**Kick-off: site delivery robot for boxed tiles and flooring**

Our flooring crews lose their mornings carrying cartons from the delivery bay to the rooms. The contractor's own automation team wants a driverless carrier that does this at night, riding the building's passenger lift alone. They will run twenty new ones a year.

**Load**
- 200 kg, stacked on by hand no higher than 400 mm above the floor.
- Separately, it takes, carries and sets down single cartons by itself: up to 30 kg, 340 mm wide, 50 to 130 mm thick, with a sound flat top. They lie on the floor, a pallet or a stack up to 1.1 m high.

**Building**
- Lift door 800 mm wide and 2,100 mm high in the clear; car 1,000 mm wide and 1,250 mm deep, rated 450 kg.
- Sill gap 30 mm, step 15 mm, ramps of 5°.
- 1 m/s forward, 0.3 m/s in reverse.
- Dust, and drips from above.

**Machine**
- Empty mass 170 kg, so that a van's tail lift and two people can handle it.
- 48 V, like the crews' other machines, with a continuous draw of at most 3.2 kW.
- Floors are closed to people while it works. An emergency stop must cut drive power within 1.5 s.
- Raised parts must stay up if power fails or one drive element breaks.

**Cost and making**
- Aim for 25,000 euros each, parts and labour.
- Our workshop does sheet metal and light machining. It cannot weld aluminium, there is no money for moulds or dies, and two fitters do the assembly.

Please come back with a layout, the loads behind it, and an honest list of what falls short.

**Design reasoning**

Positions are in mm: y runs rearward from the middle of the tower, z up from the floor.

**1. What the lift and the ramp demand**
The lift allows 450 kg. I estimate 195 kg empty, so with 200 kg on the deck and a 30 kg carton the robot weighs 425 kg. On 5° that needs 425 × 9.81 × sin 5° = 363 N, plus about 125 N for rolling at 3%. The door limits the width to 800 over everything that sticks out. The car is too narrow to turn in, so the robot drives in and backs out.

**2. Six driven wheels**
A 190 mm hub motor gives 12 N m, or 126 N of pull. Two driven wheels with casters give 253 N and fail on the ramp. Four give 505 N against 490 N, which is no reserve. Six give 758 N. The four corner wheels steer; the middle pair does not.

Six wheels on a rigid frame would hang on a sill. The middle and rear wheels of each side therefore share a rocker with ±4° of travel. They stand 303 apart, so a 15 mm step takes 2.8°.

The rocker's pivot decides when the robot rears. I estimate the body above it at 172 kg, at y 30 and z 918. A pivot midway between the wheels lies 86 behind that, and the front lifts at 7°. I put it at y 186, 156 behind: 156/678 gives 13°, or 2.3 m/s². The price is that the rear wheel takes 221/303, or 73%, of the pivot's load.

**3. Steering under a low deck**
With an even deck load each pivot carries about 1.2 kN and each rear wheel 0.9 kN; with its own module's weight the tyre presses on the floor with about 950 N. Turning a standing tyre 50 wide takes about 0.8 × 950 N × 50/√8 mm = 13.4 N m; the actuator gives 15 N m, and 30 at peak for a stack set too far back. A crossed roller bearing, 35 × 95 × 15, takes the wheel's load (static 22.3 kN), so the actuator carries torque only. Its top is at z 289, which lets the deck sit at 330.

**4. Taking a carton that has no gap under it**
Forks need a gap below, and side grippers need one beside. Cartons packed flat offer neither, so I take them by the top. Four 80 mm suction cups hold 4 × 170 = 680 N against 294 N.

One vertical axis is not enough, because the shelf must stay above the deck. With the lift down, the cups are at 527. A second axis, the clamp, lowers them another 490, to 37 above the floor. A horizontal reach of 480 brings the carton back over the shelf.

**5. Four screws, not one mast**
A cantilevered carriage on a rear mast puts 294 N × 1.01 m, about 300 N m, into the mast at full reach. Four ball screws, 670 apart fore and aft, carry that moment, and the mast only guides. The screws hang from thrust bearings in the roof and float below. One belt links them.

**6. The roof well**
The clamp's guide is tall. With the reach out it would touch the ceiling at 146 mm of lift, so the controller allows reaching only up to 140. With the reach drawn in, the guide enters a lined well, and the lift goes on to 270. This keeps the robot at 1,940.

**7. A flap that gets out of the way**
A roller flap extends the shelf when level and hangs plumb to let the clamp down past it. 30 kg at its lip needs 294 N × 0.343 m + 7 N m = 108 N m.

**8. What each axis needs and gets**

| Axis | Needs | Gets |
|---|---|---|
| Wheels | 490 N | 758 N |
| Steering | 13.4 N m | 15 N m, 30 peak |
| Lift | 76 kg, 750 N | 2,500 N; 2π × 2.4 N m × 2/0.010 m = 3,016 N before losses |
| Reach | 47 kg on 5°, 40 N | 350 N a side |
| Clamp | 36 kg, 353 N | 500 N, self-locking |
| Flap | 108 N m | 2 × 1,500 N × 42 mm = 126 N m, self-locking; at rest one alone holds 3,000 N × 42 mm = 126 N m |

The motor's brake holds the right rear screw. A second brake, 4 N m, sits on the left front screw and alone holds 2π × 4/0.010 = 2,500 N. If the loop belt parts, each end of the carriage still has one held screw.

**9. Bolted plate, and steel where it earns its weight**
Aluminium cannot be welded here, so the legs' sides and tops are 4 mm 5052 plates screwed to 6061 ties, and the tower is 40 × 40 profile. Steel goes where threads, flats or welds need it: S355 forks, rocker cheeks and leg ends, and S235 sills with welded nut plates.

**10. Power, stops and leads**
A 48 V, 30 Ah battery lies low in the middle box. Four stop buttons feed a two-channel safety relay. The drives ramp down, and 1 s later both contactors and the brake supply open. Four plain mapping scanners hang at the leg corners. Safety-rated ones would not fit the cost aim, and the floors are closed to people.

Drag chains feed the carriage. Hanging loops serve the reach and the clamp, and each steered wheel has a loop of slack.

**Making twenty a year**
- Plates and covers: laser-cut, folded where needed. Holes locate the parts, so no jigs are bought.
- Ties, arms and hangers: sawn from stock bar, then drilled and tapped.
- Bearing housings: milled from bar, with each seat bored from one side.
- Hubs, pins and sleeves: turned.
- Driver pods and well liner: printed in PA12, which needs no mould.
- Bought: motors, screws, rails, bearings, belts, cups, pump, sensors, battery and switchgear.

**Assembly and service**
1. Build the steering modules, then the rockers, then the legs round them.
2. Join legs and box walls on the floor plate; add electronics, battery, the leads of box and legs, and the deck lid.
3. Set up the side frames, then the mast on its cross plate.
4. Build the clamp and reach, put the side beams round them, hang shelf and flap below, and bolt all to the rear beam.
5. Lower the screws through their nut blocks. Fit roof, thrust bearings, belts, motor and brake.
6. Run the carriage to both ends before tightening the rails and housings.
7. Lay the other leads, test the stops, and close the covers.

For service, the roof lid opens on the belts, the deck lid on the battery, and the pods come off from outside.

**Check against the brief**
- 200 kg by hand, below 400: met, deck at 330. All 2,000 N in a line along the lid's middle would bend its 3 mm sheet to 2,000 × 214/4 / (504 × 3²/6) = 142 N/mm²; 5052-H32 yields at 193. The lift must stay up while the deck is loaded. Whoever loads it must first press a stop button, so that the drives stay dead until the button is released, the relay reset and a separate start command given.
- Carton 30 kg, 340 × 130: met, shelf 380 wide with 154 under the cups.
- Floor to 1.1 m: met, cups reach from 37 to 1,302. They stand only 131 ahead of the scanners, so a carton deeper than about 260 at a pallet's edge is held off centre; to be tested.
- Door: met, 780 × 1,940. That leaves 10 mm a side, so steering accuracy is to be tested.
- Car: met, 962 long with the flap plumb.
- Riding the lift alone: not shown. The robot has Wi-Fi but nothing to press a button with. Does the lift take calls by radio? If not, it needs a call unit.
- 450 kg: not shown. The estimate, 425 kg, leaves only 25 kg, so the first robot has to be weighed; above 220 kg empty it must be lightened.
- Gap and step: to be tested. The rocker's travel is enough when they are crossed squarely, but with a full load the rear pair needs about 1,900 N × 51 mm = 97 N m about the step's edge; the six motors give 64 rated and 161 at peak. The front wheels have no rocker, so one may lift on a skewed crossing. With the lift at the bottom, the plumb flap's lip would hang only 12 above the floor, less than the step, so the controller first raises the lift by at least 50, which leaves 62.
- Speeds: 1 m/s needs 603°/s, which the motors give; 0.3 m/s in reverse. Met.
- 5° ramp: met, 758 N against 490 N.
- 170 kg empty: missed, by about 25 kg. The second vertical axis and four screws cost much of that. Can the van's tail lift and two people handle 195 kg? If not, the battery, the clamp with its guides, and the shelf with its flap have to be made quick to take off for transport: by estimate 13 + 11 + 10 = 34 kg, which leaves 161.
- 48 V, 3.2 kW: met. Wheels 1,500, steering 400, lift 750, reach 200 and converter 350 W make 3,200 W. Clamp and flap come on top, so the controller never runs wheels and lift together. That makes 2,450 W when driving, with 750 W left for those two and the motors' losses.
- A night's work: open. The battery's 1.44 kWh lasts 27 minutes at 3.2 kW, so the energy per trip and the charging between trips have to be worked out.
- Dust and drips: to be tested. Hoods cover the wheel drivers. A 76 mm vent in the deck lid would let drips onto the battery, so the lid has none, and a rubber sheet closes its cable hole and slot round the three cables. The fan blows inward through a filter, and the air leaves by the cable holes in the box walls. Cooling that way, and the box in dust and drips, have to be tested.
- Stop within 1.5 s: met by the 1 s delay. Buttons at the tail, on the mast and on the right beam would leave the left side without one, so the left beam cover carries a fourth. A run permit given while the relay is still off would let the reset itself start the drives, so the control board withholds it until a separate start command comes after the reset.
- Raised parts stay up if power fails: met, by brakes and self-locking screws; a carton on the cups then hangs on the pump's check valve, to be tested. If one drive element breaks: to be tested for the lift, with the belt off, once the twist of a carriage held at two opposite corners is worked out (if it is too great, the other two screws need brakes); missed for the clamp, which hangs on a single nut; to be tested for the flap, for twist with one side loose. There one actuator has to hold 108 N m / 42 mm = 2,571 N alone, more than the 1,500 N that it moves, so each is bought to hold 3,000 N at rest. The clamp needs a safety nut to catch it if the first strips. Where its length goes has to be worked out: the clamp can give up 8 of stroke before the cups no longer press on a 50 mm carton on the floor, and the guide can grow by 7 before it meets the roof lid. The model that follows has neither this nut nor parts made to come off for transport; the nut holds up its release, the parts only if 195 kg cannot be handled.
- 25,000 euros: not costed. Mapping scanners, stock profile and mould-free parts serve it. Before release, the parts must be priced and the two fitters' hours for twenty a year added up.
- Workshop limits: met. No aluminium is welded and no mould or die is needed.

design.py (build123d, millimetres) builds the pieces and their assembly, and ends with product, the parts list, where each made piece names the folder of its shop programs. Its other words: bodies: what moves as one, the first standing still; joins: how the copies of a body hold; joints: a tree, each at 0 in the pose drawn; stops: copies that meet at the end of a range; loops: pins that close a linkage; couples: gears, screws, belts and cables; rolls: how it runs on the floor; cables: drawn only; order: each copy with the way it comes from, and how far; show: about six seconds of the product at work; along: threaded on before the wire is fixed; carries: the load of its use; yearly: how many are made in a year; spec: the ratings, loads, sizes and flows of such a product; drives: what moves each axis; tools: tool points with their payload. Part 1 of 5:

FILE: design.py
"""Building-material carrier: six hub-motor wheels, a four-screw lift, and a shelf with reach, clamp and loading flap."""
import math
from contextlib import contextmanager

from build123d import *


PX, PY, PZ, NX, NY, NZ = (1, 0, 0), (0, 1, 0), (0, 0, 1), (-1, 0, 0), (0, -1, 0), (0, 0, -1)
BOTH = (-1, 1)
SIDES = (("left", -1), ("right", 1))
PITCH = {3: 0.5, 4: 0.7, 5: 0.8, 6: 1, 8: 1.25, 10: 1.5, 12: 1.75}
TAP_DRILL = {3: 2.5, 4: 3.3, 5: 4.2, 6: 5, 8: 6.8, 10: 8.5}
CLEAR = {3: 3.4, 4: 4.5, 5: 5.5, 6: 6.6, 8: 9, 10: 11}
CLINCH_HOLE, SMALL_CLINCH_HOLE, STANDOFF_HOLE, LEAD_IN, BEARING_PLAY = 6.4, 4.2, 4.2, 0.5, 0.2
SUNK_HEAD, COUNTERSINK = 6.72, 6.8  # ISO 10642 M3
LEG_GROMMET, BOX_GROMMET, BEAM_GROMMET, ROOF_GROMMET = 28, 56, 28, 40  # panel holes that pass the cables with their plugs on
GRIP_H, LEG_GRIP, BEAM_GRIPS = 13, (-220, 222), ((279, -240), (285, -120), (285, 140))  # cable clamps

# Wheels
WHEEL_R, TYRE_W, RIM_R, TREAD_BLOCKS = 95, 50, 66, 40
FRONT_Y, MIDDLE_Y, REAR_Y = -344, -35, 268
AXLE_D, AXLE_FLAT, AXLE_SHOULDER, AXLE_END = 12, 10, 45, 69

# Legs
LEG_X, LEG_W, LEG_T, LEG_FRONT, LEG_BACK, DECK = 288, 140, 4, -440, 360, 330
LEG_IN, LEG_TOP, LEG_MID = LEG_W / 2 - LEG_T, DECK - LEG_T, (LEG_FRONT + LEG_BACK) / 2
TIE, TIE_YS, TIE_HOLE = 20, (-290, 70, 200), 42
END_TIE_W, END_TIE_H, END_TIE_FACE, END_TIE_TOP, END_TIE_SIDE = 30, 25, 55, 15, 8
END_TIE_Y = LEG_FRONT + LEG_T + END_TIE_W / 2
END_TIE_Z, NOTCH_Z = LEG_TOP - END_TIE_H / 2, LEG_TOP - END_TIE_H
FOOT_TIE_W, FOOT_TIE_H, FOOT_TIE_YS, FOOT_TIE_END, FOOT_TIE_HOLE = 60, 16, (-175, 120), 20, 40
FLOOR_Z, FLOOR_T, FLOOR_HALF = 116, 4, 150
END_PLATE_Z, RANGER_X, RANGER_Z, RANGER_HOLE = 178, -28, 256, 22
SCANNER_X, SCANNER_Y, SCANNER_HOLES, SCANNER_T, BRACKET_T = 352, -456, (24, 14), 4, 3
LAMP_Z, LAMP_L, LAMP_H, LAMP_SCREW_Z, LENS_SCREW, LENS_H = 166, 136, 18, 190, 63, 9
LAMP_BOARD, LAMP_WIRE = (108, 12, 1.6), 56.5

# Middle box
BOX_HALF, BOX_FRONT, BOX_T, BOX_FLANGE, BOX_SCREW_X = 110, -210, 3, 24, 96
BOX_SCREW_YS, BOX_SCREW_ZS = (-160, -20, 140, 310), (223, 285)
WEB_YS, WEB_ZS, WEB_HOLE_Y, BAY_WEB_Z = (30, 290), (293, 315), 16, 283
DRIVER_YS, DRIVER_Z, DRIVER_HOLES = (30, 200), 178, (68, 30)
HOOD_Y, HOOD_L, HOOD_W, HOOD_T, HOOD_TOP, HOOD_SKIRT, HOOD_SCREW_Z, HOOD_SCREW_YS = 114, 328, 68, 1.5, 278, 200, 266, (-150, 0, 150)
CAMERA_Z, CAMERA_HOLE, CAMERA_DEPTH, CAMERA_FOOT_ZS = 262, 47.5, 26, (138, 189)
CONTACT_X, CONTACT_Z, PAD_W, PAD_H, PAD_PITCH, CONTACT_SCREW, CONTACT_BOSS = 74, 155, 12, 30, (17, 34), (-25, 20), (35, 70)
BATTERY, BATTERY_Y, BATTERY_HOLES = (168, 330, 190), -5, (60, 145)
COMPUTER_AT, CONTACTORS_AT, DIODE_AT, FUSES_AT, FLOOR_UNIT_HOLE = (-55, 250), ((4, 205), (4, 275)), (50, 332), (56, 240), 25
DISTRIBUTOR_AT, RELAY_AT, PRECHARGE_AT, CHOPPER_AT = (225, 236), (225, 296), (315, 155), (-130, 178)  # on the walls
CONTROL_BOARD, CONTROL_AT, CONTROL_HOLES, STANDOFF_L = (120, 76, 1.6), (225, 274), (55, 33), 10
PLUG_ROWS = ((26, 12.5, ("computer", "left drivers", "right drivers", "lift driver", "left front range", "right front range", "left rear range", "right rear range")),
             (-26, 16, ("supply", "stop loop", "run permit", "left lamp", "right lamp", "fan")))
CONTROL_PLUGS = {name: ((k - (len(names) - 1) / 2) * pitch, y) for y, pitch, names in PLUG_ROWS for k, name in enumerate(names)}
TAIL_STOP, TAIL_SOCKET, TAIL_ANTENNA, TAIL_FAN, TAIL_SWITCH, TAIL_RESET, FAN_HOLE = (-48, 280), (48, 280), (0, 242), (-48, 185), (45, 200), (2, 160), 25
FILTER_H = 10

# Rocker
PIVOT_Y, PIVOT_Z, ROCK = 186, 240, 4  # well behind the tower's centre of mass, which stands on it and on the front wheels
CHEEK_IN, CHEEK_T, STOP_Z = 52, 5, 258
ROCKER_HUB_D, ROCKER_SPIGOT, ROCKER_PCD, PIVOT_D, BUSH_OD, BUSH_L, BUSH_FLANGE = 52, 28, 42, 20, 23, 16.5, 1.5
ROCKER_HUB_END = LEG_IN - BUSH_FLANGE - 0.2
PIVOT_PLAY, PIVOT_TAP, ROCKER_TIE_D, ROCKER_TIE_TAP, ROD_CHAMFER = 0.05, (10, 20), 20, (8, 19), 0.8
SLEEVE_ID, SLEEVE_D, SLEEVE_L, SPACER_ID, SPACER_D = 8.5, 16, 14, 12.5, 22

# Steering
FORK_T, FORK_W, FORK_TOP, FORK_SHOULDER = 5, 46, 203, 16.5
RING_ID, RING_OD, RING_H, RING_PCI, RING_PCO, RING_Z = 35, 95, 15, 45, 83, 206  # crossed roller bearing 35 x 95 x 15
SEAT_L, SEAT_H, SEAT_RECESS, SEAT_SCREW_Y, SEAT_SCREW_Z = 104, 18, 2, 42, 10
SEAT_Z = RING_Z + RING_H - SEAT_RECESS
STEER_PILOT, STEER_HOLE, STEER_SHAFT, STEER_RANGE = 50, 31, 14, 90
HUB_D, HUB_PILOT_D, HUB_PILOT_H, HUB_SPIGOT_D, HUB_KEY, HUB_KEY_TO = 56, 24, 4, RING_ID - 0.02, 5, 9.3
HUB_FLANGE, HUB_TOP = RING_Z - FORK_TOP, RING_Z - FORK_TOP + RING_H + 1
FORK_SCREW_ANGLES = (0, 45, 135, 180, 225, 315)

# Tower
POST_X, POST_Y, PROFILE, LIP = 330, 416, 40, 4.5  # 40 x 40 profile, slot 8
SILL_H, SILL_WALL, SILL_R, SILL_HALF = 60, 2, 4, POST_Y - PROFILE / 2
SILL_TOP, FOOT_T = DECK + SILL_H, 8
SILL_SCREW_YS, NUT_PLATE_T, NUT_PLATE_W, NUT_PLATE_L = (345, 380), 6, 14, 60
FRONT_FOOT_YS = tuple(-y for y in SILL_SCREW_YS)
GUSSET_POST_ZS, GUSSET_SILL_Z, FOOT_SCREW_X = (375, 445), 370, 337
CEILING, CORNER_T, ROOF_T, HEIGHT = 1800, 5, 1.5, 1940
ROOF_X, ROOF_Y = POST_X + PROFILE / 2, POST_Y + PROFILE / 2
LID_POST, LID_POST_L, LID_T = (205, 212), 130, 1
ROOF_TOP = CEILING + ROOF_T + LID_POST_L
WELL_X, WELL_YS, WELL_T, WELL_FOOT = 80, (112, 220), 1.5, 10  # opening that takes the clamp's guide at the top of the lift
SIGN_HALF, SIGN_ZS, SIGN_T, TAPE_W, TAPE_T = 261, (1812, 1930), 3, 19, 1
CHANNEL_X, CHANNEL_W, CHANNEL_H, CHANNEL_T = 305, 80, 30, 4
HEAD_FLOOR = CEILING + ROOF_T + CHANNEL_T
MAST_X, MAST_Y, MAST_TOP = 60, 406, 1850
MAST_FACE = MAST_Y - PROFILE / 2
MAST_STOP_Z, MAST_CLIP_ZS, MAST_CLIP_H, MAST_CLIP_CABLES, LIMIT_H = 820, (650, 1100, 1550), 9, ((-13, 10), (13, 6)), 14

# Covers
COVER_X, COVER_Y, COVER_T, COVER_GAP, COVER_SCREW_ZS = 364, 450, 2, 12, (342, 1905)
FRONT_COVER_W, FRONT_COVER_FOOT, FRONT_COVER_SIDE, FLARE_ZS = 100, 151, 128, (580, 705)
REAR_COVER_W, REAR_COVER_WAIST, REAR_COVER_RETURN, REAR_COVER_FLANGE, WAIST_ZS = 200, 152, FRONT_COVER_W, 34, (790, 1040, 1560, 1682)
STRIP_W, STRIP_H, STRIP_T, STRIP_LS = 30, 15, 2, (250, 126)  # aluminium angle that closes the lower and the upper slant
STAY_ZS, STAY_L, STAY_T, COVER_SPACER_D = (760, 1300, 1712), 105, 8, 20

# Lift
SCREW_X, SCREW_YS, LIFT_D, LIFT_LEAD, LIFT_JOURNAL, LIFT_END = 300, (-365, 305), 20, 10, 15, 14
LIFT_DOWN, LIFT_UP = 635, 270
HOUSING, HOUSING_H, LOWER_HOUSING_H, HOUSING_HOLE, HOUSING_FLOOR = 44, 40, 38, 16.5, 6
LOWER_BEARING, UPPER_BEARING = (15, 32, 9), (15, 35, 11)  # 6002 and a pair of 7202: bore, outside, width
THRUST_FLOOR = 4.5
THRUST_H = THRUST_FLOOR + 2 * UPPER_BEARING[2] + BEARING_PLAY
SCREW_FOOT, SCREW_SHOULDER, SCREW_TOP = SILL_TOP + FOOT_T + LOWER_HOUSING_H, HEAD_FLOOR + THRUST_FLOOR, 1903
LIFT_NUT_D, LIFT_NUT_PCD, NUT_BLOCK_L, NUT_BLOCK_H, NUT_BLOCK_SCREW_Y, NUT_BLOCK_SCREW_ZS, BEAM_COVER_SCREW_Z = 36, 47, 58, 56, 23.5, (1404, 1419), 1410
BELT_PITCH, BELT_W, BELT_BACK, LOOP_TEETH, MOTOR_TEETH, DRIVEN_TEETH, DRIVE_CENTRES = 5, 15, 1.2, 30, 24, 48, 179  # HTD 5M
LOOP_PULLEY_Z, PULLEY_HUB, PULLEY_L, BELT_Z = 1841, 8, 28, 2.5  # the screws' pulleys stand hub up, their belts close above the bearings
DRIVE_PULLEY_Z = LOOP_PULLEY_Z + PULLEY_L
LIFT_MOTOR_Y, LIFT_MOTOR_PILOT, LIFT_MOTOR_PCD, LIFT_MOTOR_FLANGE, MOTOR_PLATE_T, MOTOR_PLATE_SCREW_Z = 386, 70, 90, 8, 4, 1880  # 80 frame servo
LIFT_MOTOR_X = SCREW_X - math.sqrt(DRIVE_CENTRES**2 - (LIFT_MOTOR_Y - SCREW_YS[1]) ** 2)
MOTOR_SLOT = (-1, 4)  # toward the driven pulley, to slacken the belt
BRAKE_H, BRAKE_FLANGE, BRAKE_PCD, BRAKE_POSTS, BRAKE_POST_L, BRAKE_PLATE_T = 42.3, 6, 72, ((0, 50), (0, -50)), 65, 8
BRAKE_PLATE_Z, BRAKE_BUSH = HEAD_FLOOR + BRAKE_POST_L, (LIFT_END, 16, BRAKE_PLATE_T)
TENSIONER_AT, TENSIONER_D, TENSIONER_SET, LIFT_DRIVER_AT, KEY_L = (304, -265), 40, 9, (170, 50), 20
KEY_ZS = (LOOP_PULLEY_Z + PULLEY_L / 2, SCREW_TOP - 12)

# Profile rails: rail width, height, hole, counterbore and its depth; block height, gap, width, length, body, holes along and across, thread and its depth
RAIL_15 = dict(w=15, h=15, hole=4.5, head=7.5, sink=5.3, top=28, gap=4.3, wide=34, long=61.4, body=39.4, along=26, across=26, m=4, deep=5)
RAIL_20 = dict(w=20, h=17.5, hole=6, head=9.5, sink=8.5, top=30, gap=4.6, wide=44, long=77.5, body=50.5, along=36, across=32, m=5, deep=6)
RAIL_PITCH = 60
LIFT_BLOCK_ZS = (1232, 1350)
LIFT_RAIL_Z0, LIFT_RAIL_Z1 = LIFT_BLOCK_ZS[0] - RAIL_20["long"] / 2 - LIFT_DOWN, LIFT_BLOCK_ZS[1] + RAIL_20["long"] / 2 + LIFT_UP
LIFT_RAIL_L, LIFT_RAIL_Z = LIFT_RAIL_Z1 - LIFT_RAIL_Z0, (LIFT_RAIL_Z0 + LIFT_RAIL_Z1) / 2
LIMIT_AHEAD = 5  # the steel body of a rail block trips its switch this far before the stop
LIMIT_ZS = (LIFT_BLOCK_ZS[0] - RAIL_20["body"] / 2 - LIFT_DOWN + LIMIT_AHEAD, LIFT_BLOCK_ZS[1] + RAIL_20["body"] / 2 + LIFT_UP - LIMIT_AHEAD)
SADDLE_T, SADDLE_BACK, SADDLE_SCREW_X, REAR_BEAM_Z = 10, MAST_FACE - RAIL_20["top"], 20, 1305
REAR_BEAM_Y = SADDLE_BACK - SADDLE_T - PROFILE / 2

# Side beams and reach
WEB_X, WEB_T, WEB_Z0, WEB_Z1, WEB_FRONT, WEB_BACK = 269, 8, 1284, 1450, -394, 390
BEAM_X, BEAM_Z0, BEAM_Z1 = 327, 1260, 1443
POD_Y, POD_L, POD_D, POD_H, POD_SCREW, POD_SCREW_ZS, POD_SEAT, REACH_DRIVER_ZS = -192, 104, 25, 212, 45, (1275, 1428), 10, (1360, 1424)
TAG, TAG_Y = (20, 74, 22), -196
CHAIN_X, CHAIN_D, CHAIN_YS, CHAIN_ZS, CHAIN_LOOP_Z, EARTH_T = 343, 16, (-328, -386), (1290, 1080), 890, 3
CHAIN_LEAD_D, CHAIN_LEAD_X = 5.5, 3  # two leads lie side by side in each drag chain, R28
LOAD_SENSOR_AT, LOAD_SENSOR_AIM = (302, 175), (45, 27)  # inward from straight ahead, and down: at the middle of the shelf
BEAM_STOP = (-285, 1414)  # on both beams
SHOE_W, SHOE_YS, SHOE_Z, SHOE_H, SHOE_SCREW = POST_X - PROFILE / 2 - 0.5 - WEB_X - WEB_T, (-411, -381), 1335, 30, (-387.5, 8)
REACH, REACH_Z, REACH_X, REACH_RAIL_ZS, REACH_BLOCK_YS = 480, 1372, 247, (1311, 1433), (192, 258)
REACH_RAIL_L, REACH_RAIL_Y, REACH_LEAD, STOP_PIN_D, REACH_STOP_Z = 680, -45, 5, 15, 1327
FIXED_Y, FIXED_L, FLOAT_Y, FLOAT_L, MOUNT_Y, MOUNT_L = -200, 21, 362, 14, -275, 12
FIXED_BEARING, FLOAT_BEARING, NEMA17_PILOT = (12, 28, 8), (10, 26, 8), 22  # a pair of 6001, and a 6000
FIXED_FLOOR = FIXED_L - 2 * FIXED_BEARING[2] - BEARING_PLAY
REACH_BLOCK_H, REACH_BLOCK_HOLE, MOUNT_H, MOUNT_HOLE, CAP_HOLE, CAP_T, NEMA17 = 48, 18, 56, 23, 19, 3, 31
REACH_MOTOR_L, SPRING_PIN = 130, (2.5, 12)
REACH_NUT_Y, REACH_NUT_D, REACH_NUT_PCD, REACH_NUT_L, REACH_NUT_SCREWS = 300, 28, 38, 50, ((25, 41), 20)
END_X, END_T, RISER_T, END_YS, END_Z1 = 215, 10, 16, (160, 290), 1455
REACH_STOP_YS = (END_YS[0] - REACH - STOP_PIN_D / 2, END_YS[1] + STOP_PIN_D / 2)
BRIDGE_Y, BRIDGE_W, BRIDGE_Z, BRIDGE_T, BRIDGE_SCREW_YS = 255, 80, 1268, 20, (-26, 0, 26)
BRIDGE_TOP = BRIDGE_Z + BRIDGE_T
BRIDGE_GRIP_X, BRIDGE_GRIP_YS, REAR_BEAM_CLIP_X, PICKER_GRIP = 88, (226, 284), 140, (137, 1490)  # they hold the cable loops of clamp and reach
REACH_LOOP_XS, REACH_LOOP_Z = (108, 36), 1025  # the loop hangs crosswise between shelf and mast, and is long enough for the whole reach
PUMP_LOOP_YS, PUMP_LOOP_Z = (198, 154), 1205  # the loop hangs behind the left clamp arm, and is long enough for the clamp's whole stroke

# Shelf, which hangs from the side beams
HANGER_X, HANGER_T, HANGER_Y, HANGER_W, HANGER_TOP, HANGER_SCREW_YS = 175, 20, 215, 60, 1238, (-10, 20)
HANGER_ARM_Y, HANGER_ARM_W, HANGER_ARM_T, HANGER_ARM_SCREW_YS = 235, 100, 20, (-38, 0, 38)
SHELF_Z, SHELF_T, SHELF_HALF, SHELF_FRONT, SHELF_SCREW_YS, TINE_H = 1008, 3, 190, -262, (-215, -90, 50), 30
BACK_STOP_X, BACK_STOP_Y, BACK_STOP_Z, BACK_STOP_H, BACK_STOP_SCREW = 112, 160, 1072, 120, (200, 25)

# Clamp: the bright frame lifts a carton by four suction cups
CLAMP, CLAMP_Z, CLAMP_T, CLAMP_LEAD, CLAMP_SCREW_Y, NEMA23 = 490, 1208, 4, 2, 195, 47.14
ARM_X, ARM_W, ARM_H, ARM_FRONT, ARM_BACK, ARM_LIP, SOLE_YS, SOLE_T, PAD_T = 90, 30, 60, -200, 148, 2.2, (-45, 110), 3, 8  # 30 x 60 profile, slot 6
GUIDE_X, GUIDE_W, GUIDE_D, GUIDE_FOOT, GUIDE_CAP_T, GUIDE_SCREW_Y = 48, 20, 30, 1014, 8, 204
GUIDE_FACE = BRIDGE_Y - BRIDGE_W / 2 - GUIDE_D
GUIDE_GUSSET_T, GUIDE_GUSSET_ZS, GUIDE_GUSSET_YS = 12, (1302, 1366), (228, 282)
CLAMP_BACK, CLAMP_BLOCK_ZS, CLAMP_RAIL_L, CLAMP_TOP = GUIDE_FACE - RAIL_15["top"], (1535, 1599), 616, 1630
CLAMP_RAIL_Z = GUIDE_FOOT + CLAMP_RAIL_L / 2
CLAMP_FLANGE, CLAMP_HAUNCH_Z, CLAMP_ARM_YS = 40, 1400, (45, 133)
CLAMP_MOTOR_L, CLAMP_MOUNT_T, CLAMP_MOUNT_YS, BUFFER = 84, 10, (192, 208), (13, 22, 14)
CLAMP_NUT_D, CLAMP_NUT_HOLE, CLAMP_NUT_FLANGE, CLAMP_BRACKET_H, CLAMP_BRACKET_SCREW = 22, 16, 5, 20, 14
CLAMP_MOTOR_Z = GUIDE_FOOT + CLAMP_MOTOR_L
CLAMP_NUT_Z = CLAMP_MOTOR_Z + 2 + BUFFER[2] + CLAMP + CLAMP_NUT_FLANGE
GUIDE_TOP = CLAMP_NUT_Z + CLAMP_BRACKET_H + BUFFER[2]
CUP_Y, CUP_PITCH, CUP_Z, CUP_D, CUP_H, CUP_THREAD = -145, (84, 82), 1190, 80, 28, 13.16  # G1/4
TRAY_T, TRAY_YS, TRAY_SCREW_YS, PUMP, PUMP_Y, PUMP_HOLES = 3, (-199, -70), (-180, -90), (90, 120, 50), 30, (45, 30)

# Flap
HINGE_Y, HINGE_Z, FLAP_DROP, FLAP_FROM, FLAP_TO = -258, 990, 63, 15, 343
FLAP_STOW = 90 - FLAP_DROP  # hanging plumb, it lets the clamp down past the shelf
ROLLER_D, ROLLER_L, ROLLER_AXLE, ROLLER_PROUD = 18, 50, 5, 1.5
FLAP_FACE = SHELF_Z - HINGE_Z - ROLLER_PROUD
ROLLER_Z = SHELF_Z - HINGE_Z - ROLLER_D / 2
FLAP_SLOTS, FLAP_SLOT, FLAP_SLOT_X, FLAP_SLOT_FROM, FLAP_SLOT_PITCH, FLAP_WINDOW = 9, (54, 17), 103, 63, 21.75, (45, 247)
ROLLER_RAIL_T, ROLLER_RAIL_H, ROLLER_RAIL_SCREWS = 8, 12, (50, 250)
RIB_X, RIB_T, RIB_SCREWS, LIP_SCREWS, LIP_SCREW_XS, LIP_T, LIP_BEVEL = 159.5, 8, (34, 229), (276, 299, 335), (-145, 0, 145), 6, 5
CRANK, CRANK_ANGLE, LUG_SCREW_YS, EYE_BUSH = 50, 35, (-35, 25), (8, 10, 8)  # ahead of plumb with the flap level
CRANK_Y, CRANK_Z = -CRANK * math.sin(math.radians(CRANK_ANGLE)), -CRANK * math.cos(math.radians(CRANK_ANGLE))
ACTUATOR_X, ACTUATOR_Y, ACTUATOR_Z, ACTUATOR_L, ACTUATOR_STROKE, CLEVIS_W, CLEVIS_GAP, CLEVIS_DEPTH = 160, -10, 940, 205, 75, 25, 12, 24


# ---------------------------------------------------------------- features

def facing(at, way, x=None):
    """A place whose z axis points the given way."""
    return Plane(at, x_dir=x or (PY if way[0] else PX), z_dir=way).location


def polar(diameter, angles):
    return [(diameter / 2 * math.cos(math.radians(a)), diameter / 2 * math.sin(math.radians(a))) for a in angles]


def square(u, v=None):
    return [(a * u, b * (u if v is None else v)) for a in BOTH for b in BOTH]


def slab(x0, x1, y0, y1, z0, z1, mode=Mode.ADD):
    with Locations(((x0 + x1) / 2, (y0 + y1) / 2, (z0 + z1) / 2)):
        Box(abs(x1 - x0), abs(y1 - y0), abs(z1 - z0), mode=mode)


def pegs(d, points, way, length, mode=Mode.ADD):
    with Locations(*[facing(p, way) for p in points]):
        Cylinder(d / 2, length, align=(Align.CENTER, Align.CENTER, Align.MIN), mode=mode)


def holes(d, points, way, depth):
    pegs(d, points, way, depth, Mode.SUBTRACT)


def bored(d, point, way, depth):
    """A hole with a lead-in."""
    holes(d, [point], way, depth)
    with Locations(facing(point, way)):
        Cone(d / 2 + LEAD_IN, d / 2, LEAD_IN, align=(Align.CENTER, Align.CENTER, Align.MIN), mode=Mode.SUBTRACT)


def blind_taps(m, points, way, depth):
    """Threads at the major diameter, drilled three pitches deeper."""
    holes(m, points, way, depth)
    holes(TAP_DRILL[m], points, way, depth + 3 * PITCH[m])


def countersinks(points):
    """For M3, in a face that looks up."""
    with Locations(*points):
        CounterSinkHole(CLEAR[3] / 2, COUNTERSINK / 2, counter_sink_angle=90)


def circles(d, points):
    with Locations(*points):
        Circle(d / 2, mode=Mode.SUBTRACT)


def window(u0, u1, v0, v1, radius=2):
    with Locations(((u0 + u1) / 2, (v0 + v1) / 2)):
        RectangleRounded(abs(u1 - u0), abs(v1 - v0), radius, mode=Mode.SUBTRACT)


def rounded(points, radius=0):
    """A polygon with rounded corners."""
    with BuildSketch() as outline:
        area = sum(a[0] * b[1] - b[0] * a[1] for a, b in zip(points, [*points[1:], points[0]]))
        Polygon(*(points if area > 0 else points[::-1]), align=None)
        if radius:
            fillet(outline.vertices(), radius)
    return outline.sketch


def folded(line, t):
    """The section of a sheet along its middle line; the inside radius of each bend is one thickness."""
    ways = [(Vector(*b) - Vector(*a)).normalized() for a, b in zip(line, line[1:])]
    lefts = [Vector(-w.Y, w.X) for w in ways]
    mitres = [lefts[0], *((a + b) / (1 + a.dot(b)) for a, b in zip(lefts, lefts[1:])), lefts[-1]]
    skins = {s: [Vector(*p) + m * (s * t / 2) for p, m in zip(line, mitres)] for s in BOTH}
    with BuildSketch() as section:
        add(rounded([(p.X, p.Y) for p in skins[-1] + skins[1][::-1]]))
        for k, (a, b) in enumerate(zip(ways, ways[1:]), 1):
            inner = 1 if a.cross(b).Z > 0 else -1
            fillet(section.vertices().sort_by_distance(skins[inner][k])[0], t)
            fillet(section.vertices().sort_by_distance(skins[-inner][k])[0], 2 * t)
    return section.sketch


def draw(sketch, plane, start, end, mode=Mode.ADD):
    """Extrudes a sketch on Plane.XY, YZ or XZ between two values of the remaining coordinate."""
    sign = sum(plane.z_dir)
    extrude(plane.offset(sign * start) * sketch, amount=end - start, dir=plane.z_dir * sign, mode=mode)


def turned(outline, axis=Axis.Z):
    """Revolves an outline of (radius, position along the axis) points."""
    flat = rounded(outline if axis == Axis.Z else [(z, r) for r, z in outline])
    revolve(Plane.XZ * flat, axis)


def rail_holes(length):
    count = int((length - 14) // RAIL_PITCH) + 1
    return [(k - (count - 1) / 2) * RAIL_PITCH for k in range(count)]


# ---------------------------------------------------------------- legs

def other_end(y):
    return 2 * LEG_MID - y


LEG_SCREWS = ([(y, LEG_TOP - TIE / 2) for y in TIE_YS]
              + [(END_TIE_Y + END_TIE_SIDE, END_TIE_Z), (other_end(END_TIE_Y + END_TIE_SIDE), END_TIE_Z)]
              + [(y + s * FOOT_TIE_END, FLOOR_Z + FOOT_TIE_H / 2) for y in FOOT_TIE_YS for s in BOTH]
              + [(FRONT_Y + s * SEAT_SCREW_Y, SEAT_Z + SEAT_SCREW_Z) for s in BOTH])
WEB_SCREWS = [(y + WEB_HOLE_Y, z) for y in WEB_YS for z in WEB_ZS]
LEG_CABLE_HOLES, LEG_TOP_CABLE_HOLE = [(-185, 229), (REAR_Y, 276)], (-8, -385)


def side_plate_sketch(foot, notch):
    """Two lobes reach down between the wheels; the arched slot ends the rocker's travel. The outer plate is notched for the scanners."""
    front, back = LEG_FRONT + LEG_T, LEG_BACK - LEG_T
    nose, tail = ([(y, LEG_TOP), *([(y, NOTCH_Z), (y + s * notch, NOTCH_Z)] if notch else []), (y + s * notch, z)] for y, s, z in ((front, 1, 207), (back, -1, 240)))
    arm = Vector(MIDDLE_Y - PIVOT_Y, STOP_Z - PIVOT_Z)
    swing = ROCK - math.degrees(0.5 / arm.length)
    with BuildSketch() as plate:
        add(rounded([*nose, (-268, 207), (-219, foot), (-115, foot), (-79, 214), (17, 214), (80, foot), (178, foot), (205, 240), *tail[::-1]], 2))
        circles(CLEAR[6], LEG_SCREWS)
        circles(CLEAR[10], [(PIVOT_Y, PIVOT_Z)])
        with BuildLine(mode=Mode.PRIVATE) as track:
            CenterArc((PIVOT_Y, PIVOT_Z), arm.length, math.degrees(math.atan2(arm.Y, arm.X)) - swing, 2 * swing)
        SlotArc(track.edge(), SLEEVE_D + 1, mode=Mode.SUBTRACT)
    return plate.sketch


def make_outer_side_plate():
    with BuildPart() as plate:
        with BuildSketch(Plane.YZ):
            add(side_plate_sketch(FLOOR_Z - 8, 24))
            window(-272, -67, 297, 320, 3)
            circles(8, [(230, 316), (230, 290), (282, 306), (282, 288), (-143, 227), (-210, 227), (-334, 306)])  # spare fixing holes
            circles(4.5, [(184, 289), (165, 289), (93, 288), (37, 288), (95, 211), (39, 211), (150, 200), (-177, 277), (-177, 243)])
            with Locations((-177, 260), (-177, 215)):
                SlotOverall(20, 9, rotation=90, mode=Mode.SUBTRACT)
        extrude(amount=LEG_T / 2, both=True)
    return plate.part


def make_inner_side_plate():
    with BuildPart() as plate:
        with BuildSketch(Plane.YZ):
            add(side_plate_sketch(FLOOR_Z, 0))
            circles(CLEAR[5], WEB_SCREWS)
            circles(LEG_GROMMET, LEG_CABLE_HOLES)
            circles(CLEAR[4], [LEG_GRIP])
        extrude(amount=LEG_T / 2, both=True)
    return plate.part


LEG_TOP_SCREWS = [(s * END_TIE_TOP, y) for s in BOTH for y in (END_TIE_Y, other_end(END_TIE_Y))] + [(-TIE_HOLE, y) for y in TIE_YS]


def make_leg_top():
    half, tail = LEG_W / 2, POST_X - LEG_X - 24
    with BuildPart() as top:
        with BuildSketch():
            add(rounded([(-half, LEG_FRONT), (half, LEG_FRONT), (half, -LEG_FRONT), (tail, -LEG_FRONT), (tail - 30, LEG_BACK), (-half, LEG_BACK)], 2))
            circles(CLEAR[6], LEG_TOP_SCREWS + [(TIE_HOLE, y) for y in TIE_YS])
            circles(CLEAR[8], [(POST_X - LEG_X, s * POST_Y) for s in BOTH])
            circles(LEG_GROMMET, [LEG_TOP_CABLE_HOLE])
            window(-12, 18, -260, -120, 12)
        extrude(amount=LEG_T / 2, both=True)
    return top.part


def make_leg_end_plate():
    half, notch = LEG_W / 2, 12
    with BuildPart() as plate:
        with BuildSketch(Plane.XZ):
            add(rounded([(-half, END_PLATE_Z), (half, END_PLATE_Z), (half, 205), (notch, 205), (notch, NOTCH_Z), (half, NOTCH_Z), (half, LEG_TOP), (-half, LEG_TOP)], 2))
            circles(CLEAR[6], [(s * END_TIE_FACE, END_TIE_Z) for s in BOTH])
            circles(4, [(s * END_TIE_FACE, LAMP_SCREW_Z) for s in BOTH])
            circles(CLEAR[3], [(RANGER_X + s * RANGER_HOLE, RANGER_Z) for s in BOTH])
            window(RANGER_X - 14, RANGER_X + 14, RANGER_Z - 18, RANGER_Z + 18)
        extrude(amount=LEG_T / 2, both=True)
    return plate.part


def make_leg_tie():
    with BuildPart() as tie:
        Box(2 * LEG_IN, TIE, TIE)
        for s in BOTH:
            blind_taps(6, [(s * LEG_IN, 0, 0)], (-s, 0, 0), 14)
        holes(6, [(s * TIE_HOLE, 0, TIE / 2) for s in BOTH], NZ, TIE)
    return tie.part


def make_end_tie():
    with BuildPart() as tie:
        Box(2 * LEG_IN, END_TIE_W, END_TIE_H)
        for s in BOTH:
            blind_taps(6, [(s * LEG_IN, END_TIE_SIDE, 0)], (-s, 0, 0), 13.5)
        blind_taps(6, [(s * END_TIE_FACE, -END_TIE_W / 2, 0) for s in BOTH], PY, 10)
        holes(6, [(s * END_TIE_TOP, 0, END_TIE_H / 2) for s in BOTH], NZ, END_TIE_H)
        holes(CLEAR[8], [(s * (POST_X - LEG_X), -POST_Y - END_TIE_Y, END_TIE_H / 2) for s in BOTH], NZ, END_TIE_H)
    return tie.part


def make_foot_tie():
    with BuildPart() as tie:
        Box(2 * LEG_IN, FOOT_TIE_W, FOOT_TIE_H)
        for s in BOTH:
            blind_taps(6, [(s * LEG_IN, b * FOOT_TIE_END, 0) for b in BOTH], (-s, 0, 0), 14)
        holes(6, [(s * FOOT_TIE_HOLE, 0, FOOT_TIE_H / 2) for s in BOTH], NZ, FOOT_TIE_H)
    return tie.part


SCANNER_SCREWS = [(x, y) for x, y in square(*SCANNER_HOLES) if x > 0 or y < 0]
BRACKET_SCREWS = [(LEG_X + s * END_TIE_TOP - SCANNER_X, END_TIE_Y - SCANNER_Y) for s in BOTH]


def make_scanner_bracket():
    with BuildPart() as bracket:
        with BuildSketch():
            add(rounded([(-90, 22), (-49, 22), (-49, -8), (-19, -38), (20, -38), (38, -20), (38, 18), (24, 32), (-31, 32), (-31, 48), (-90, 48)], 2))
            circles(CLEAR[3], SCANNER_SCREWS)
            circles(CLEAR[6], BRACKET_SCREWS)
        extrude(amount=SCANNER_T / 2, both=True)
    return bracket.part


def make_lamp_base():
    with BuildPart() as base:
        with BuildSketch():
            add(rounded([(-LAMP_L / 2, -10), (LAMP_L / 2, -10), (LAMP_L / 2, 31), (-LAMP_L / 2, 31)], 3))
            circles(CLEAR[4], [(s * END_TIE_FACE, LAMP_SCREW_Z - LAMP_Z) for s in BOTH])
            circles(3, [(s * LENS_SCREW, 0) for s in BOTH])
            circles(4.5, [(s * LAMP_WIRE, 0) for s in BOTH])
        extrude(amount=BRACKET_T)
    return base.part


def make_lamp_board():
    with BuildPart() as board:
        with BuildSketch():
            Rectangle(*LAMP_BOARD[:2])
        extrude(amount=LAMP_BOARD[2])
    return board.part


def make_lamp_lens():
    with BuildPart() as lens:
        with BuildSketch():
            RectangleRounded(LAMP_L, LAMP_H, 6)
        extrude(amount=LENS_H)
        chamfer(lens.edges().group_by(Axis.Z)[-1], 1.5)
        with BuildSketch():
            RectangleRounded(LAMP_BOARD[0] + 10, LAMP_BOARD[1] + 1, 0.5)
        extrude(amount=LENS_H - 2.5, mode=Mode.SUBTRACT)
        holes(CLEAR[3], [(s * LENS_SCREW, 0, 0) for s in BOTH], PZ, LENS_H)
    return lens.part


# ---------------------------------------------------------------- middle box

FOOT_SCREWS = [(s * LEG_X + b * FOOT_TIE_HOLE, y) for s in BOTH for b in BOTH for y in FOOT_TIE_YS]
BOX_SCREWS = [(s * BOX_SCREW_X, y) for s in BOTH for y in BOX_SCREW_YS]
BOX_END_SCREWS = [(s * BOX_SCREW_X, z) for s in BOTH for z in BOX_SCREW_ZS]
BATTERY_SCREWS = [(x, BATTERY_Y + y) for x, y in square(*BATTERY_HOLES)]
FLOOR_UNIT_HOLES = [(s * FLOOR_UNIT_HOLE, 0) for s in BOTH]
FLOOR_UNIT_SCREWS = [(x, y + s * FLOOR_UNIT_HOLE) for x, y in (COMPUTER_AT, *CONTACTORS_AT, FUSES_AT) for s in BOTH] + [(DIODE_AT[0] + a, DIODE_AT[1]) for a, _ in FLOOR_UNIT_HOLES]
HOOD_SCREWS = [(HOOD_Y + y, HOOD_SCREW_Z) for y in HOOD_SCREW_YS]
DRIVER_SCREWS = [(y + a, DRIVER_Z + b) for y in DRIVER_YS for a, b in square(*DRIVER_HOLES)]
CONTROL_SCREWS = [(CONTROL_AT[0] + a, CONTROL_AT[1] + b) for a, b in square(*CONTROL_HOLES)]
BOX_CABLE_HOLE = (312, 215)


def unit_screws(*units):
    return [(y + a, z) for y, z in units for a, _ in FLOOR_UNIT_HOLES]


def make_floor_plate():
    reach = LEG_X + LEG_IN
    with BuildPart() as floor:
        with BuildSketch() as outline:
            with Locations((0, (BOX_FRONT + LEG_BACK) / 2)):
                Rectangle(2 * FLOOR_HALF, LEG_BACK - BOX_FRONT)
            with Locations(*[(0, y) for y in FOOT_TIE_YS]):
                Rectangle(2 * reach, FOOT_TIE_W)
            fillet(outline.vertices(), 2)
            circles(CLEAR[6], FOOT_SCREWS + BATTERY_SCREWS)
            circles(CLEAR[5], BOX_SCREWS)
            circles(CLEAR[4], FLOOR_UNIT_SCREWS)
        extrude(amount=FLOOR_T)
    return floor.part


def box_wall(board):
    """The right wall, a shallow pan with its flanges turned in; its outer face is x = 0."""
    t, front, back, top = BOX_T, BOX_FRONT + BOX_T, LEG_BACK - BOX_T, DECK - BOX_T
    screw = BOX_SCREW_X - BOX_HALF
    with BuildPart() as wall:
        slab(-t, 0, front + 8, back - 8, FLOOR_Z + 8, top - 8)
        draw(folded([(-BOX_FLANGE, FLOOR_Z + t / 2), (-t / 2, FLOOR_Z + t / 2), (-t / 2, top - t / 2), (-BOX_FLANGE, top - t / 2)], t), Plane.XZ, front + 30, back - 30)
        draw(folded([(-BOX_FLANGE, front + t / 2), (-t / 2, front + t / 2), (-t / 2, back - t / 2), (-BOX_FLANGE, back - t / 2)], t), Plane.XY, 205, 300)
        slab(-t, 0, front, back, FLOOR_Z + 8, 200)
        holes(CLINCH_HOLE, [(screw, y, z) for y in BOX_SCREW_YS for z in (FLOOR_Z, top - t)], PZ, t)
        holes(CLINCH_HOLE, [(screw, y, z) for y in (front, back - t) for z in BOX_SCREW_ZS], PY, t)
        holes(CLEAR[5], [(0, y, z) for y, z in WEB_SCREWS], NX, t)
        holes(CLEAR[4], [(0, y, z) for y, z in DRIVER_SCREWS], NX, t)
        holes(CLINCH_HOLE, [(0, y, z) for y, z in HOOD_SCREWS], NX, t)
        holes(BOX_GROMMET, [(0, *BOX_CABLE_HOLE)], NX, t)
        holes(CLEAR[4], [(0, y, z) for y, z in (unit_screws(PRECHARGE_AT, CHOPPER_AT) if board else unit_screws(DISTRIBUTOR_AT, RELAY_AT))], NX, t)
        if board:
            holes(STANDOFF_HOLE, [(0, y, z) for y, z in CONTROL_SCREWS], NX, t)
    return wall.part


def make_right_box_wall():
    return box_wall(True)


def make_left_box_wall():
    with BuildPart() as wall:
        add(mirror(box_wall(False), Plane.YZ, mode=Mode.PRIVATE))
    return wall.part


def box_end_sketch():
    with BuildSketch() as plate:
        add(rounded([(-BOX_HALF, FLOOR_Z), (BOX_HALF, FLOOR_Z), (BOX_HALF, DECK - BOX_T), (-BOX_HALF, DECK - BOX_T)], 1.5))
        circles(CLEAR[5], BOX_END_SCREWS)
    return plate.sketch


PADS = square(PAD_PITCH[0] / 2, PAD_PITCH[1] / 2)
CONTACT_SCREWS = [(s * (CONTACT_X + CONTACT_SCREW[0]), CONTACT_Z + b * CONTACT_SCREW[1]) for s in BOTH for b in BOTH]


def make_nose_plate():
    with BuildPart() as plate:
        with BuildSketch(Plane.XZ):
            add(box_end_sketch())
            with Locations((0, CAMERA_Z)):
                SlotOverall(116, 20, mode=Mode.SUBTRACT)
            with Locations(*[(s * CONTACT_X, CONTACT_Z) for s in BOTH]):
                RectangleRounded(CONTACT_BOSS[0] + 0.6, CONTACT_BOSS[1] + 0.6, 3, mode=Mode.SUBTRACT)
            circles(CLEAR[3], CONTACT_SCREWS)
            circles(CLEAR[5], [(0, z) for z in CAMERA_FOOT_ZS])
        extrude(amount=BOX_T)
    return plate.part


FAN_SCREWS = [(TAIL_FAN[0] + x, TAIL_FAN[1] + z) for x, z in square(FAN_HOLE)]


def make_tail_plate():
    with BuildPart() as plate:
        with BuildSketch(Plane.XZ):
            add(box_end_sketch())
            circles(22.3, [TAIL_STOP, TAIL_SOCKET, TAIL_ANTENNA, TAIL_SWITCH, TAIL_RESET])
            circles(CLEAR[4], FAN_SCREWS)
            with Locations(TAIL_FAN):
                with GridLocations(1, 8, 1, 5):
                    SlotOverall(46, 4.5, mode=Mode.SUBTRACT)
        extrude(amount=BOX_T)
    return plate.part


DECK_CABLE_HOLE = (0, 322)


def make_deck_lid():
    with BuildPart() as lid:
        with BuildSketch():
            add(rounded([(-BOX_HALF, BOX_FRONT), (BOX_HALF, BOX_FRONT), (BOX_HALF, LEG_BACK), (-BOX_HALF, LEG_BACK)], 2))
            circles(CLEAR[5], BOX_SCREWS)
            circles(BOX_GROMMET, [DECK_CABLE_HOLE])
            window(-7, 7, DECK_CABLE_HOLE[1], LEG_BACK + 5)  # lets the lid off without drawing the cables
        extrude(amount=BOX_T)
    return lid.part


def make_deck_seal():
    """Covers the lid's cable hole and slot; a cut from each opening to the rear edge lets the lid off."""
    with BuildPart() as seal:
        with BuildSketch():
            add(rounded([(-36, 286), (36, 286), (36, LEG_BACK), (-36, LEG_BACK)], 4))
            circles(7, [(-14, 324.7)])
            for x, y, length, wide in ((8, 333.4, 20, 11.5), (-6, 339.2, 14, 7.5)):  # these two cables pass at a slant
                with Locations((x, y)):
                    SlotOverall(length, wide, rotation=90, mode=Mode.SUBTRACT)
        extrude(amount=2)
    return seal.part


BAY = LEG_X - LEG_W / 2 - BOX_HALF


def make_bay_web():
    t, half = BOX_T, BAY / 2
    with BuildPart() as web:
        draw(folded([(t / 2 - half, 26), (t / 2 - half, t / 2), (half - t / 2, t / 2), (half - t / 2, 26)], t), Plane.XY, BAY_WEB_Z, LEG_TOP)
        holes(CLINCH_HOLE, [(x, WEB_HOLE_Y, z) for x in (-half, half - t) for z in WEB_ZS], PX, t)
    return web.part


def make_driver_hood():
    """Keeps drips and spray off the terminals in a bay; its flange lies on the box wall, x = 0."""
    t, top, out = HOOD_T, HOOD_TOP - HOOD_T / 2, HOOD_W - HOOD_T / 2
    with BuildPart() as hood:
        draw(folded([(t / 2, HOOD_SCREW_Z - 9), (t / 2, top), (out, top), (out, HOOD_SKIRT)], t), Plane.XZ, -HOOD_L / 2, HOOD_L / 2)
        holes(CLEAR[5], [(0, y, HOOD_SCREW_Z) for y in HOOD_SCREW_YS], PX, t)
        holes(11, [(HOOD_W, y, HOOD_SCREW_Z) for y in HOOD_SCREW_YS], NX, t)  # for the screws behind
    return hood.part


def make_camera_bracket():
    t, back = BOX_T, CAMERA_DEPTH
    with BuildPart() as bracket:
        draw(folded([(t / 2, 126), (t / 2, 228), (back + t / 2, 228), (back + t / 2, CAMERA_Z + 12)], t), Plane.YZ, -20, 20)
        slab(-CAMERA_HOLE - 9, CAMERA_HOLE + 9, back, back + t, CAMERA_Z - 12, CAMERA_Z + 12)
        holes(CLINCH_HOLE, [(0, 0, z) for z in CAMERA_FOOT_ZS], PY, t)
        holes(CLEAR[4], [(s * CAMERA_HOLE, back, CAMERA_Z) for s in BOTH], PY, t)
    return bracket.part


def make_control_board():
    with BuildPart() as board:
        with BuildSketch():
            Rectangle(*CONTROL_BOARD[:2])
            circles(3.2, square(*CONTROL_HOLES))
        extrude(amount=CONTROL_BOARD[2])
    return board.part


# ---------------------------------------------------------------- rocker and steering

ROCKER_SCREWS = polar(ROCKER_PCD, (90, 210, 330))


def axle_slot():
    """Open below; its flanks take the flats of a hub motor's axle."""
    with BuildSketch() as slot:
        Circle(AXLE_D / 2 + 0.05)
        Rectangle(AXLE_D + 2, 20, align=(Align.CENTER, Align.MAX))
        Rectangle(AXLE_FLAT + 0.3, 40, mode=Mode.INTERSECT)
    return slot.sketch


def make_rocker_cheek():
    low = WHEEL_R - 15
    with BuildPart() as cheek:
        with BuildSketch(Plane.YZ):
            add(rounded([(MIDDLE_Y - 16, low), (MIDDLE_Y + 16, low), (12, 207), (PIVOT_Y - 60, 214), (REAR_Y + 52, 214), (REAR_Y + 52, 240), (PIVOT_Y, 264),
                         (MIDDLE_Y + 40, 246), (MIDDLE_Y + 10, STOP_Z + 14), (MIDDLE_Y - 16, STOP_Z + 14), (MIDDLE_Y - 30, 200)], 5))
            with Locations((PIVOT_Y, PIVOT_Z)):
                Circle(30)
            add(rounded([(MIDDLE_Y + 1, 122), (-5, 200), (MIDDLE_Y - 16, 200)], 4), mode=Mode.SUBTRACT)
            with Locations((MIDDLE_Y, WHEEL_R)):
                add(axle_slot(), mode=Mode.SUBTRACT)
            circles(ROCKER_SPIGOT + 0.2, [(PIVOT_Y, PIVOT_Z)])
            circles(CLEAR[5], [(PIVOT_Y + a, PIVOT_Z + b) for a, b in ROCKER_SCREWS])
            circles(CLEAR[6], [(REAR_Y + s * SEAT_SCREW_Y, SEAT_Z + SEAT_SCREW_Z) for s in BOTH])
            circles(CLEAR[8], [(MIDDLE_Y, STOP_Z)])
            circles(22, [(MIDDLE_Y + 50 + 38 * k, 228 + 3 * k) for k in range(4)])
        extrude(amount=CHEEK_T / 2, both=True)
    return cheek.part


def make_rocker_hub():
    r, spigot, end, seat = ROCKER_HUB_D / 2, ROCKER_SPIGOT / 2, ROCKER_HUB_END, BUSH_OD / 2
    half = [(seat, end - LEAD_IN), (seat + LEAD_IN, end), (spigot - LEAD_IN, end), (spigot, end - LEAD_IN), (spigot, CHEEK_IN), (r - LEAD_IN, CHEEK_IN),
            (r, CHEEK_IN - LEAD_IN)]
    with BuildPart() as hub:
        turned(half + [(a, -b) for a, b in half[::-1]])
        for s in BOTH:
            blind_taps(5, [(x, y, s * CHEEK_IN) for x, y in ROCKER_SCREWS], (0, 0, -s), 13)
    return hub.part


def tapped_rod(d, half, m, depth):
    with BuildPart() as rod:
        Cylinder(d / 2, 2 * half)
        chamfer(rod.edges().filter_by(GeomType.CIRCLE), ROD_CHAMFER)
        for s in BOTH:
            blind_taps(m, [(0, 0, s * half)], (0, 0, -s), depth)
    return rod.part


def make_pivot_pin():
    return tapped_rod(PIVOT_D - PIVOT_PLAY, LEG_IN, *PIVOT_TAP)


def make_rocker_tie():
    return tapped_rod(ROCKER_TIE_D, CHEEK_IN, *ROCKER_TIE_TAP)


def ring(inside, outside, length, edge=0.0):
    with BuildPart() as sleeve:
        Cylinder(outside / 2, length, align=(Align.CENTER, Align.CENTER, Align.MIN))
        if edge:
            chamfer(sleeve.edges().filter_by(GeomType.CIRCLE), edge)
        holes(inside, [(0, 0, 0)], PZ, length)
    return sleeve.part


def make_stop_sleeve():
    return ring(SLEEVE_ID, SLEEVE_D, SLEEVE_L, LEAD_IN)


def make_axle_spacer():
    return ring(SPACER_ID, SPACER_D, CHEEK_IN - AXLE_SHOULDER, LEAD_IN)


RING_SCREWS = polar(RING_PCO, [22.5 + 45 * k for k in range(8)])
FORK_SCREWS = polar(RING_PCI, FORK_SCREW_ANGLES)


def steering_seat(half):
    with BuildPart() as seat:
        slab(-half, half, -SEAT_L / 2, SEAT_L / 2, 0, SEAT_H)
        bored(RING_OD, (0, 0, 0), PZ, SEAT_RECESS)
        holes(70, [(0, 0, 0)], PZ, 5)
        holes(STEER_PILOT, [(0, 0, 0)], PZ, SEAT_H)
        holes(4, [(x, y, 0) for x, y in RING_SCREWS], PZ, SEAT_H)
        holes(5, [(x, y, 0) for x, y in square(STEER_HOLE)], PZ, SEAT_H)
        for s in BOTH:
            blind_taps(6, [(s * half, b * SEAT_SCREW_Y, SEAT_SCREW_Z) for b in BOTH], (-s, 0, 0), 14)
    return seat.part


def make_front_steering_seat():
    return steering_seat(LEG_IN)


def make_rear_steering_seat():
    return steering_seat(CHEEK_IN)

def make_steering_hub():
    r, pilot, spigot, c = STEER_SHAFT / 2, HUB_PILOT_D / 2, HUB_SPIGOT_D / 2, LEAD_IN
    with BuildPart() as hub:
        turned([(r, -HUB_PILOT_H), (pilot - c, -HUB_PILOT_H), (pilot, c - HUB_PILOT_H), (pilot, 0), (HUB_D / 2, 0), (HUB_D / 2, HUB_FLANGE), (spigot, HUB_FLANGE),
                (spigot, HUB_TOP - c), (spigot - c, HUB_TOP), (r + c, HUB_TOP), (r, HUB_TOP - c)])
        slab(0, HUB_KEY_TO, -HUB_KEY / 2, HUB_KEY / 2, -HUB_PILOT_H, HUB_TOP, Mode.SUBTRACT)  # keyway DIN 6885, 5 wide
        holes(CLEAR[4], [(x, y, 0) for x, y in FORK_SCREWS], PZ, HUB_FLANGE)
    return hub.part


def make_wheel_fork():
    """The axle is the origin."""
    t, leg, top = FORK_T, AXLE_SHOULDER + FORK_T / 2, FORK_TOP - WHEEL_R - FORK_T / 2
    half = [(leg - FORK_SHOULDER, top), (leg, top - FORK_SHOULDER), (leg, -15)]
    with BuildPart() as fork:
        draw(folded([(-x, z) for x, z in half[::-1]] + half, t), Plane.XZ, -FORK_W / 2, FORK_W / 2)
        with BuildSketch() as side:
            add(rounded([(-15, -15), (15, -15), (FORK_W / 2, 70), (FORK_W / 2, 120), (-FORK_W / 2, 120), (-FORK_W / 2, 70)]))
            fillet(side.vertices().group_by(Axis.Y)[0], 6)
            add(axle_slot(), mode=Mode.SUBTRACT)
    with BuildPart() as trimmed:
        add(fork.part)
        draw(side.sketch, Plane.YZ, -60, 60, Mode.INTERSECT)
        holes(HUB_PILOT_D + 0.3, [(0, 0, top - t / 2)], PZ, t)
        holes(CLEAR[4], [(x, y, top - t / 2) for x, y in FORK_SCREWS], PZ, t)
    return trimmed.part


# ---------------------------------------------------------------- tower

def slot_outline(half):
    return half + [(-x, y) for x, y in half[::-1]]


def profile_40():
    """40 x 40 light profile, slot 8, core 6.8."""
    slot = rounded(slot_outline([(4.1, 21), (4.1, 20 - LIP), (6.8, 20 - LIP), (6.8, 18), (10.2, 18), (10.2, 11.9), (5.5, 7.2)]))
    with BuildSketch() as section:
        RectangleRounded(PROFILE, PROFILE, 2)
        with PolarLocations(0, 4):
            add(slot, mode=Mode.SUBTRACT)
        with Locations(*square(15.1)):
            Rectangle(5.8, 5.8, mode=Mode.SUBTRACT)
        circles(TAP_DRILL[8], [(0, 0)])
    return section.sketch


def profile_30x60():
    """30 x 60 profile, slot 6, two cores of 5."""
    slot = rounded(slot_outline([(3.4, 16), (3.4, 12.8), (8.2, 12.8), (8.2, 10.5), (4, 6)]))
    with BuildSketch() as section:
        RectangleRounded(ARM_W, ARM_H, 2)
        with Locations(*[Location((0, s * ARM_H / 4), a) for s in BOTH for a in (90, 270, 90 - 90 * s)]):
            add(slot, mode=Mode.SUBTRACT)
        add(rounded(slot_outline([(4, -9.5), (9, -4.8), (12.8, -4.8), (12.8, 4.8), (9, 4.8), (4, 9.5)])), mode=Mode.SUBTRACT)
        circles(TAP_DRILL[6], [(0, s * ARM_H / 4) for s in BOTH])
    return section.sketch


CORE_THREAD = 24


def tapped_profile(length):
    with BuildPart() as bar:
        extrude(profile_40(), amount=length)
        holes(8, [(0, 0, 0), (0, 0, length - CORE_THREAD)], PZ, CORE_THREAD)
    return bar.part


def make_post():
    return tapped_profile(CEILING - CORNER_T - DECK)


def make_mast_column():
    return tapped_profile(MAST_TOP - SILL_TOP - FOOT_T)


def make_rear_beam():
    return tapped_profile(2 * WEB_X)


def sill(side):
    """Steel tube 60 x 40; gussets and screw feet bolt through its walls into nut plates."""
    with BuildPart() as tube:
        with BuildSketch(Plane.XZ):
            RectangleRounded(PROFILE, SILL_H, SILL_R)
            RectangleRounded(PROFILE - 2 * SILL_WALL, SILL_H - 2 * SILL_WALL, SILL_R - SILL_WALL, mode=Mode.SUBTRACT)
        extrude(amount=SILL_HALF, both=True)
        holes(CLEAR[6], [(0, y, -SILL_H / 2) for y in TIE_YS], PZ, SILL_WALL)
        holes(12, [(0, y, SILL_H / 2) for y in TIE_YS], NZ, SILL_WALL)  # for the screws below
        holes(CLEAR[6], [(side * (FOOT_SCREW_X - POST_X), y, SILL_H / 2) for y in FRONT_FOOT_YS + SILL_SCREW_YS], NZ, SILL_WALL)
        holes(CLEAR[6], [(side * PROFILE / 2, s * y, GUSSET_SILL_Z - DECK - SILL_H / 2) for y in SILL_SCREW_YS for s in BOTH], (-side, 0, 0), SILL_WALL)
    return tube.part


def make_left_sill():
    return sill(-1)


def make_right_sill():
    return sill(1)


def make_sill_nut_plate():
    """Lies along x, from the tube's mouth inward."""
    with BuildPart() as plate:
        with BuildSketch():
            with Locations((NUT_PLATE_L / 2, 0)):
                Rectangle(NUT_PLATE_L, NUT_PLATE_W)
            circles(6, [(SILL_HALF - y, 0) for y in SILL_SCREW_YS])
        extrude(amount=NUT_PLATE_T)
    return plate.part


def make_post_gusset():
    with BuildPart() as gusset:
        with BuildSketch(Plane.YZ):
            add(rounded([(330, 355), (ROOF_Y - 2, 355), (ROOF_Y - 2, 462), (SILL_HALF + 2, 462), (330, 386)], 3))
            circles(CLEAR[6], [(POST_Y, z) for z in GUSSET_POST_ZS] + [(y, GUSSET_SILL_Z) for y in SILL_SCREW_YS])
        extrude(amount=LEG_T / 2, both=True)
    return gusset.part


HOUSING_SCREWS = square(HOUSING_HOLE)


def make_screw_foot():
    with BuildPart() as foot:
        with BuildSketch():
            add(rounded([(-24, -28), (ROOF_X - SCREW_X, -28), (ROOF_X - SCREW_X, 30), (-24, 30)], 3))
            circles(5, HOUSING_SCREWS)
            circles(CLEAR[6], [(FOOT_SCREW_X - SCREW_X, y - SCREW_YS[0]) for y in FRONT_FOOT_YS])
        extrude(amount=FOOT_T / 2, both=True)
    return foot.part


def make_cross_plate():
    half = [(240, 350), (268, 279), (ROOF_X, 279), (ROOF_X, SILL_HALF - 2), (POST_X - 24, SILL_HALF - 2), (POST_X - 60, MAST_Y + 22)]
    with BuildPart() as plate:
        with BuildSketch():
            add(rounded(slot_outline(half), 3))
            circles(5, [(s * SCREW_X + x, SCREW_YS[1] + y) for s in BOTH for x, y in HOUSING_SCREWS])
            circles(CLEAR[6], [(s * FOOT_SCREW_X, y) for s in BOTH for y in SILL_SCREW_YS])
            circles(CLEAR[8], [(s * MAST_X, MAST_Y) for s in BOTH])
            window(-40, 40, MAST_Y - 30, MAST_Y + 13, 6)
            for s in BOTH:  # lightening windows
                window(s * 100, s * 240, MAST_Y - 36, MAST_Y + 2, 12)
        extrude(amount=FOOT_T)
    return plate.part


def make_lower_housing():
    with BuildPart() as housing:
        slab(-HOUSING / 2, HOUSING / 2, -HOUSING / 2, HOUSING / 2, 0, LOWER_HOUSING_H)
        bored(LOWER_BEARING[1], (0, 0, LOWER_HOUSING_H), NZ, LOWER_BEARING[2] + 3)  # 6002, free to slide by 3
        holes(28, [(0, 0, 0)], PZ, LOWER_HOUSING_H)
        holes(CLEAR[5], [(x, y, 0) for x, y in HOUSING_SCREWS], PZ, LOWER_HOUSING_H)
    return housing.part


def make_upper_housing():
    """Takes the screws of the thrust housing above the ceiling, and catches its grease."""
    with BuildPart() as housing:
        slab(-HOUSING / 2, HOUSING / 2, -HOUSING / 2, HOUSING / 2, 0, HOUSING_H)
        bored(36, (0, 0, HOUSING_H), NZ, HOUSING_H - HOUSING_FLOOR)
        holes(LIFT_D + 2, [(0, 0, 0)], PZ, HOUSING_H)
        blind_taps(5, [(x, y, HOUSING_H) for x, y in HOUSING_SCREWS], NZ, 12)
    return housing.part


def make_thrust_housing():
    """Stands on the head channel; the lock nut lies open above it."""
    with BuildPart() as housing:
        slab(-HOUSING / 2, HOUSING / 2, -HOUSING / 2, HOUSING / 2, 0, THRUST_H)
        bored(UPPER_BEARING[1], (0, 0, THRUST_H), NZ, THRUST_H - THRUST_FLOOR)  # a pair of 7202
        holes(28, [(0, 0, 0)], PZ, THRUST_H)
        holes(CLEAR[5], [(x, y, 0) for x, y in HOUSING_SCREWS], PZ, THRUST_H)
    return housing.part


def make_thrust_cap():
    with BuildPart() as cap:
        with BuildSketch():
            RectangleRounded(HOUSING + 4, HOUSING + 4, 4)
            circles(29, [(0, 0)])
            circles(CLEAR[5], HOUSING_SCREWS)
        extrude(amount=CAP_T)
    return cap.part
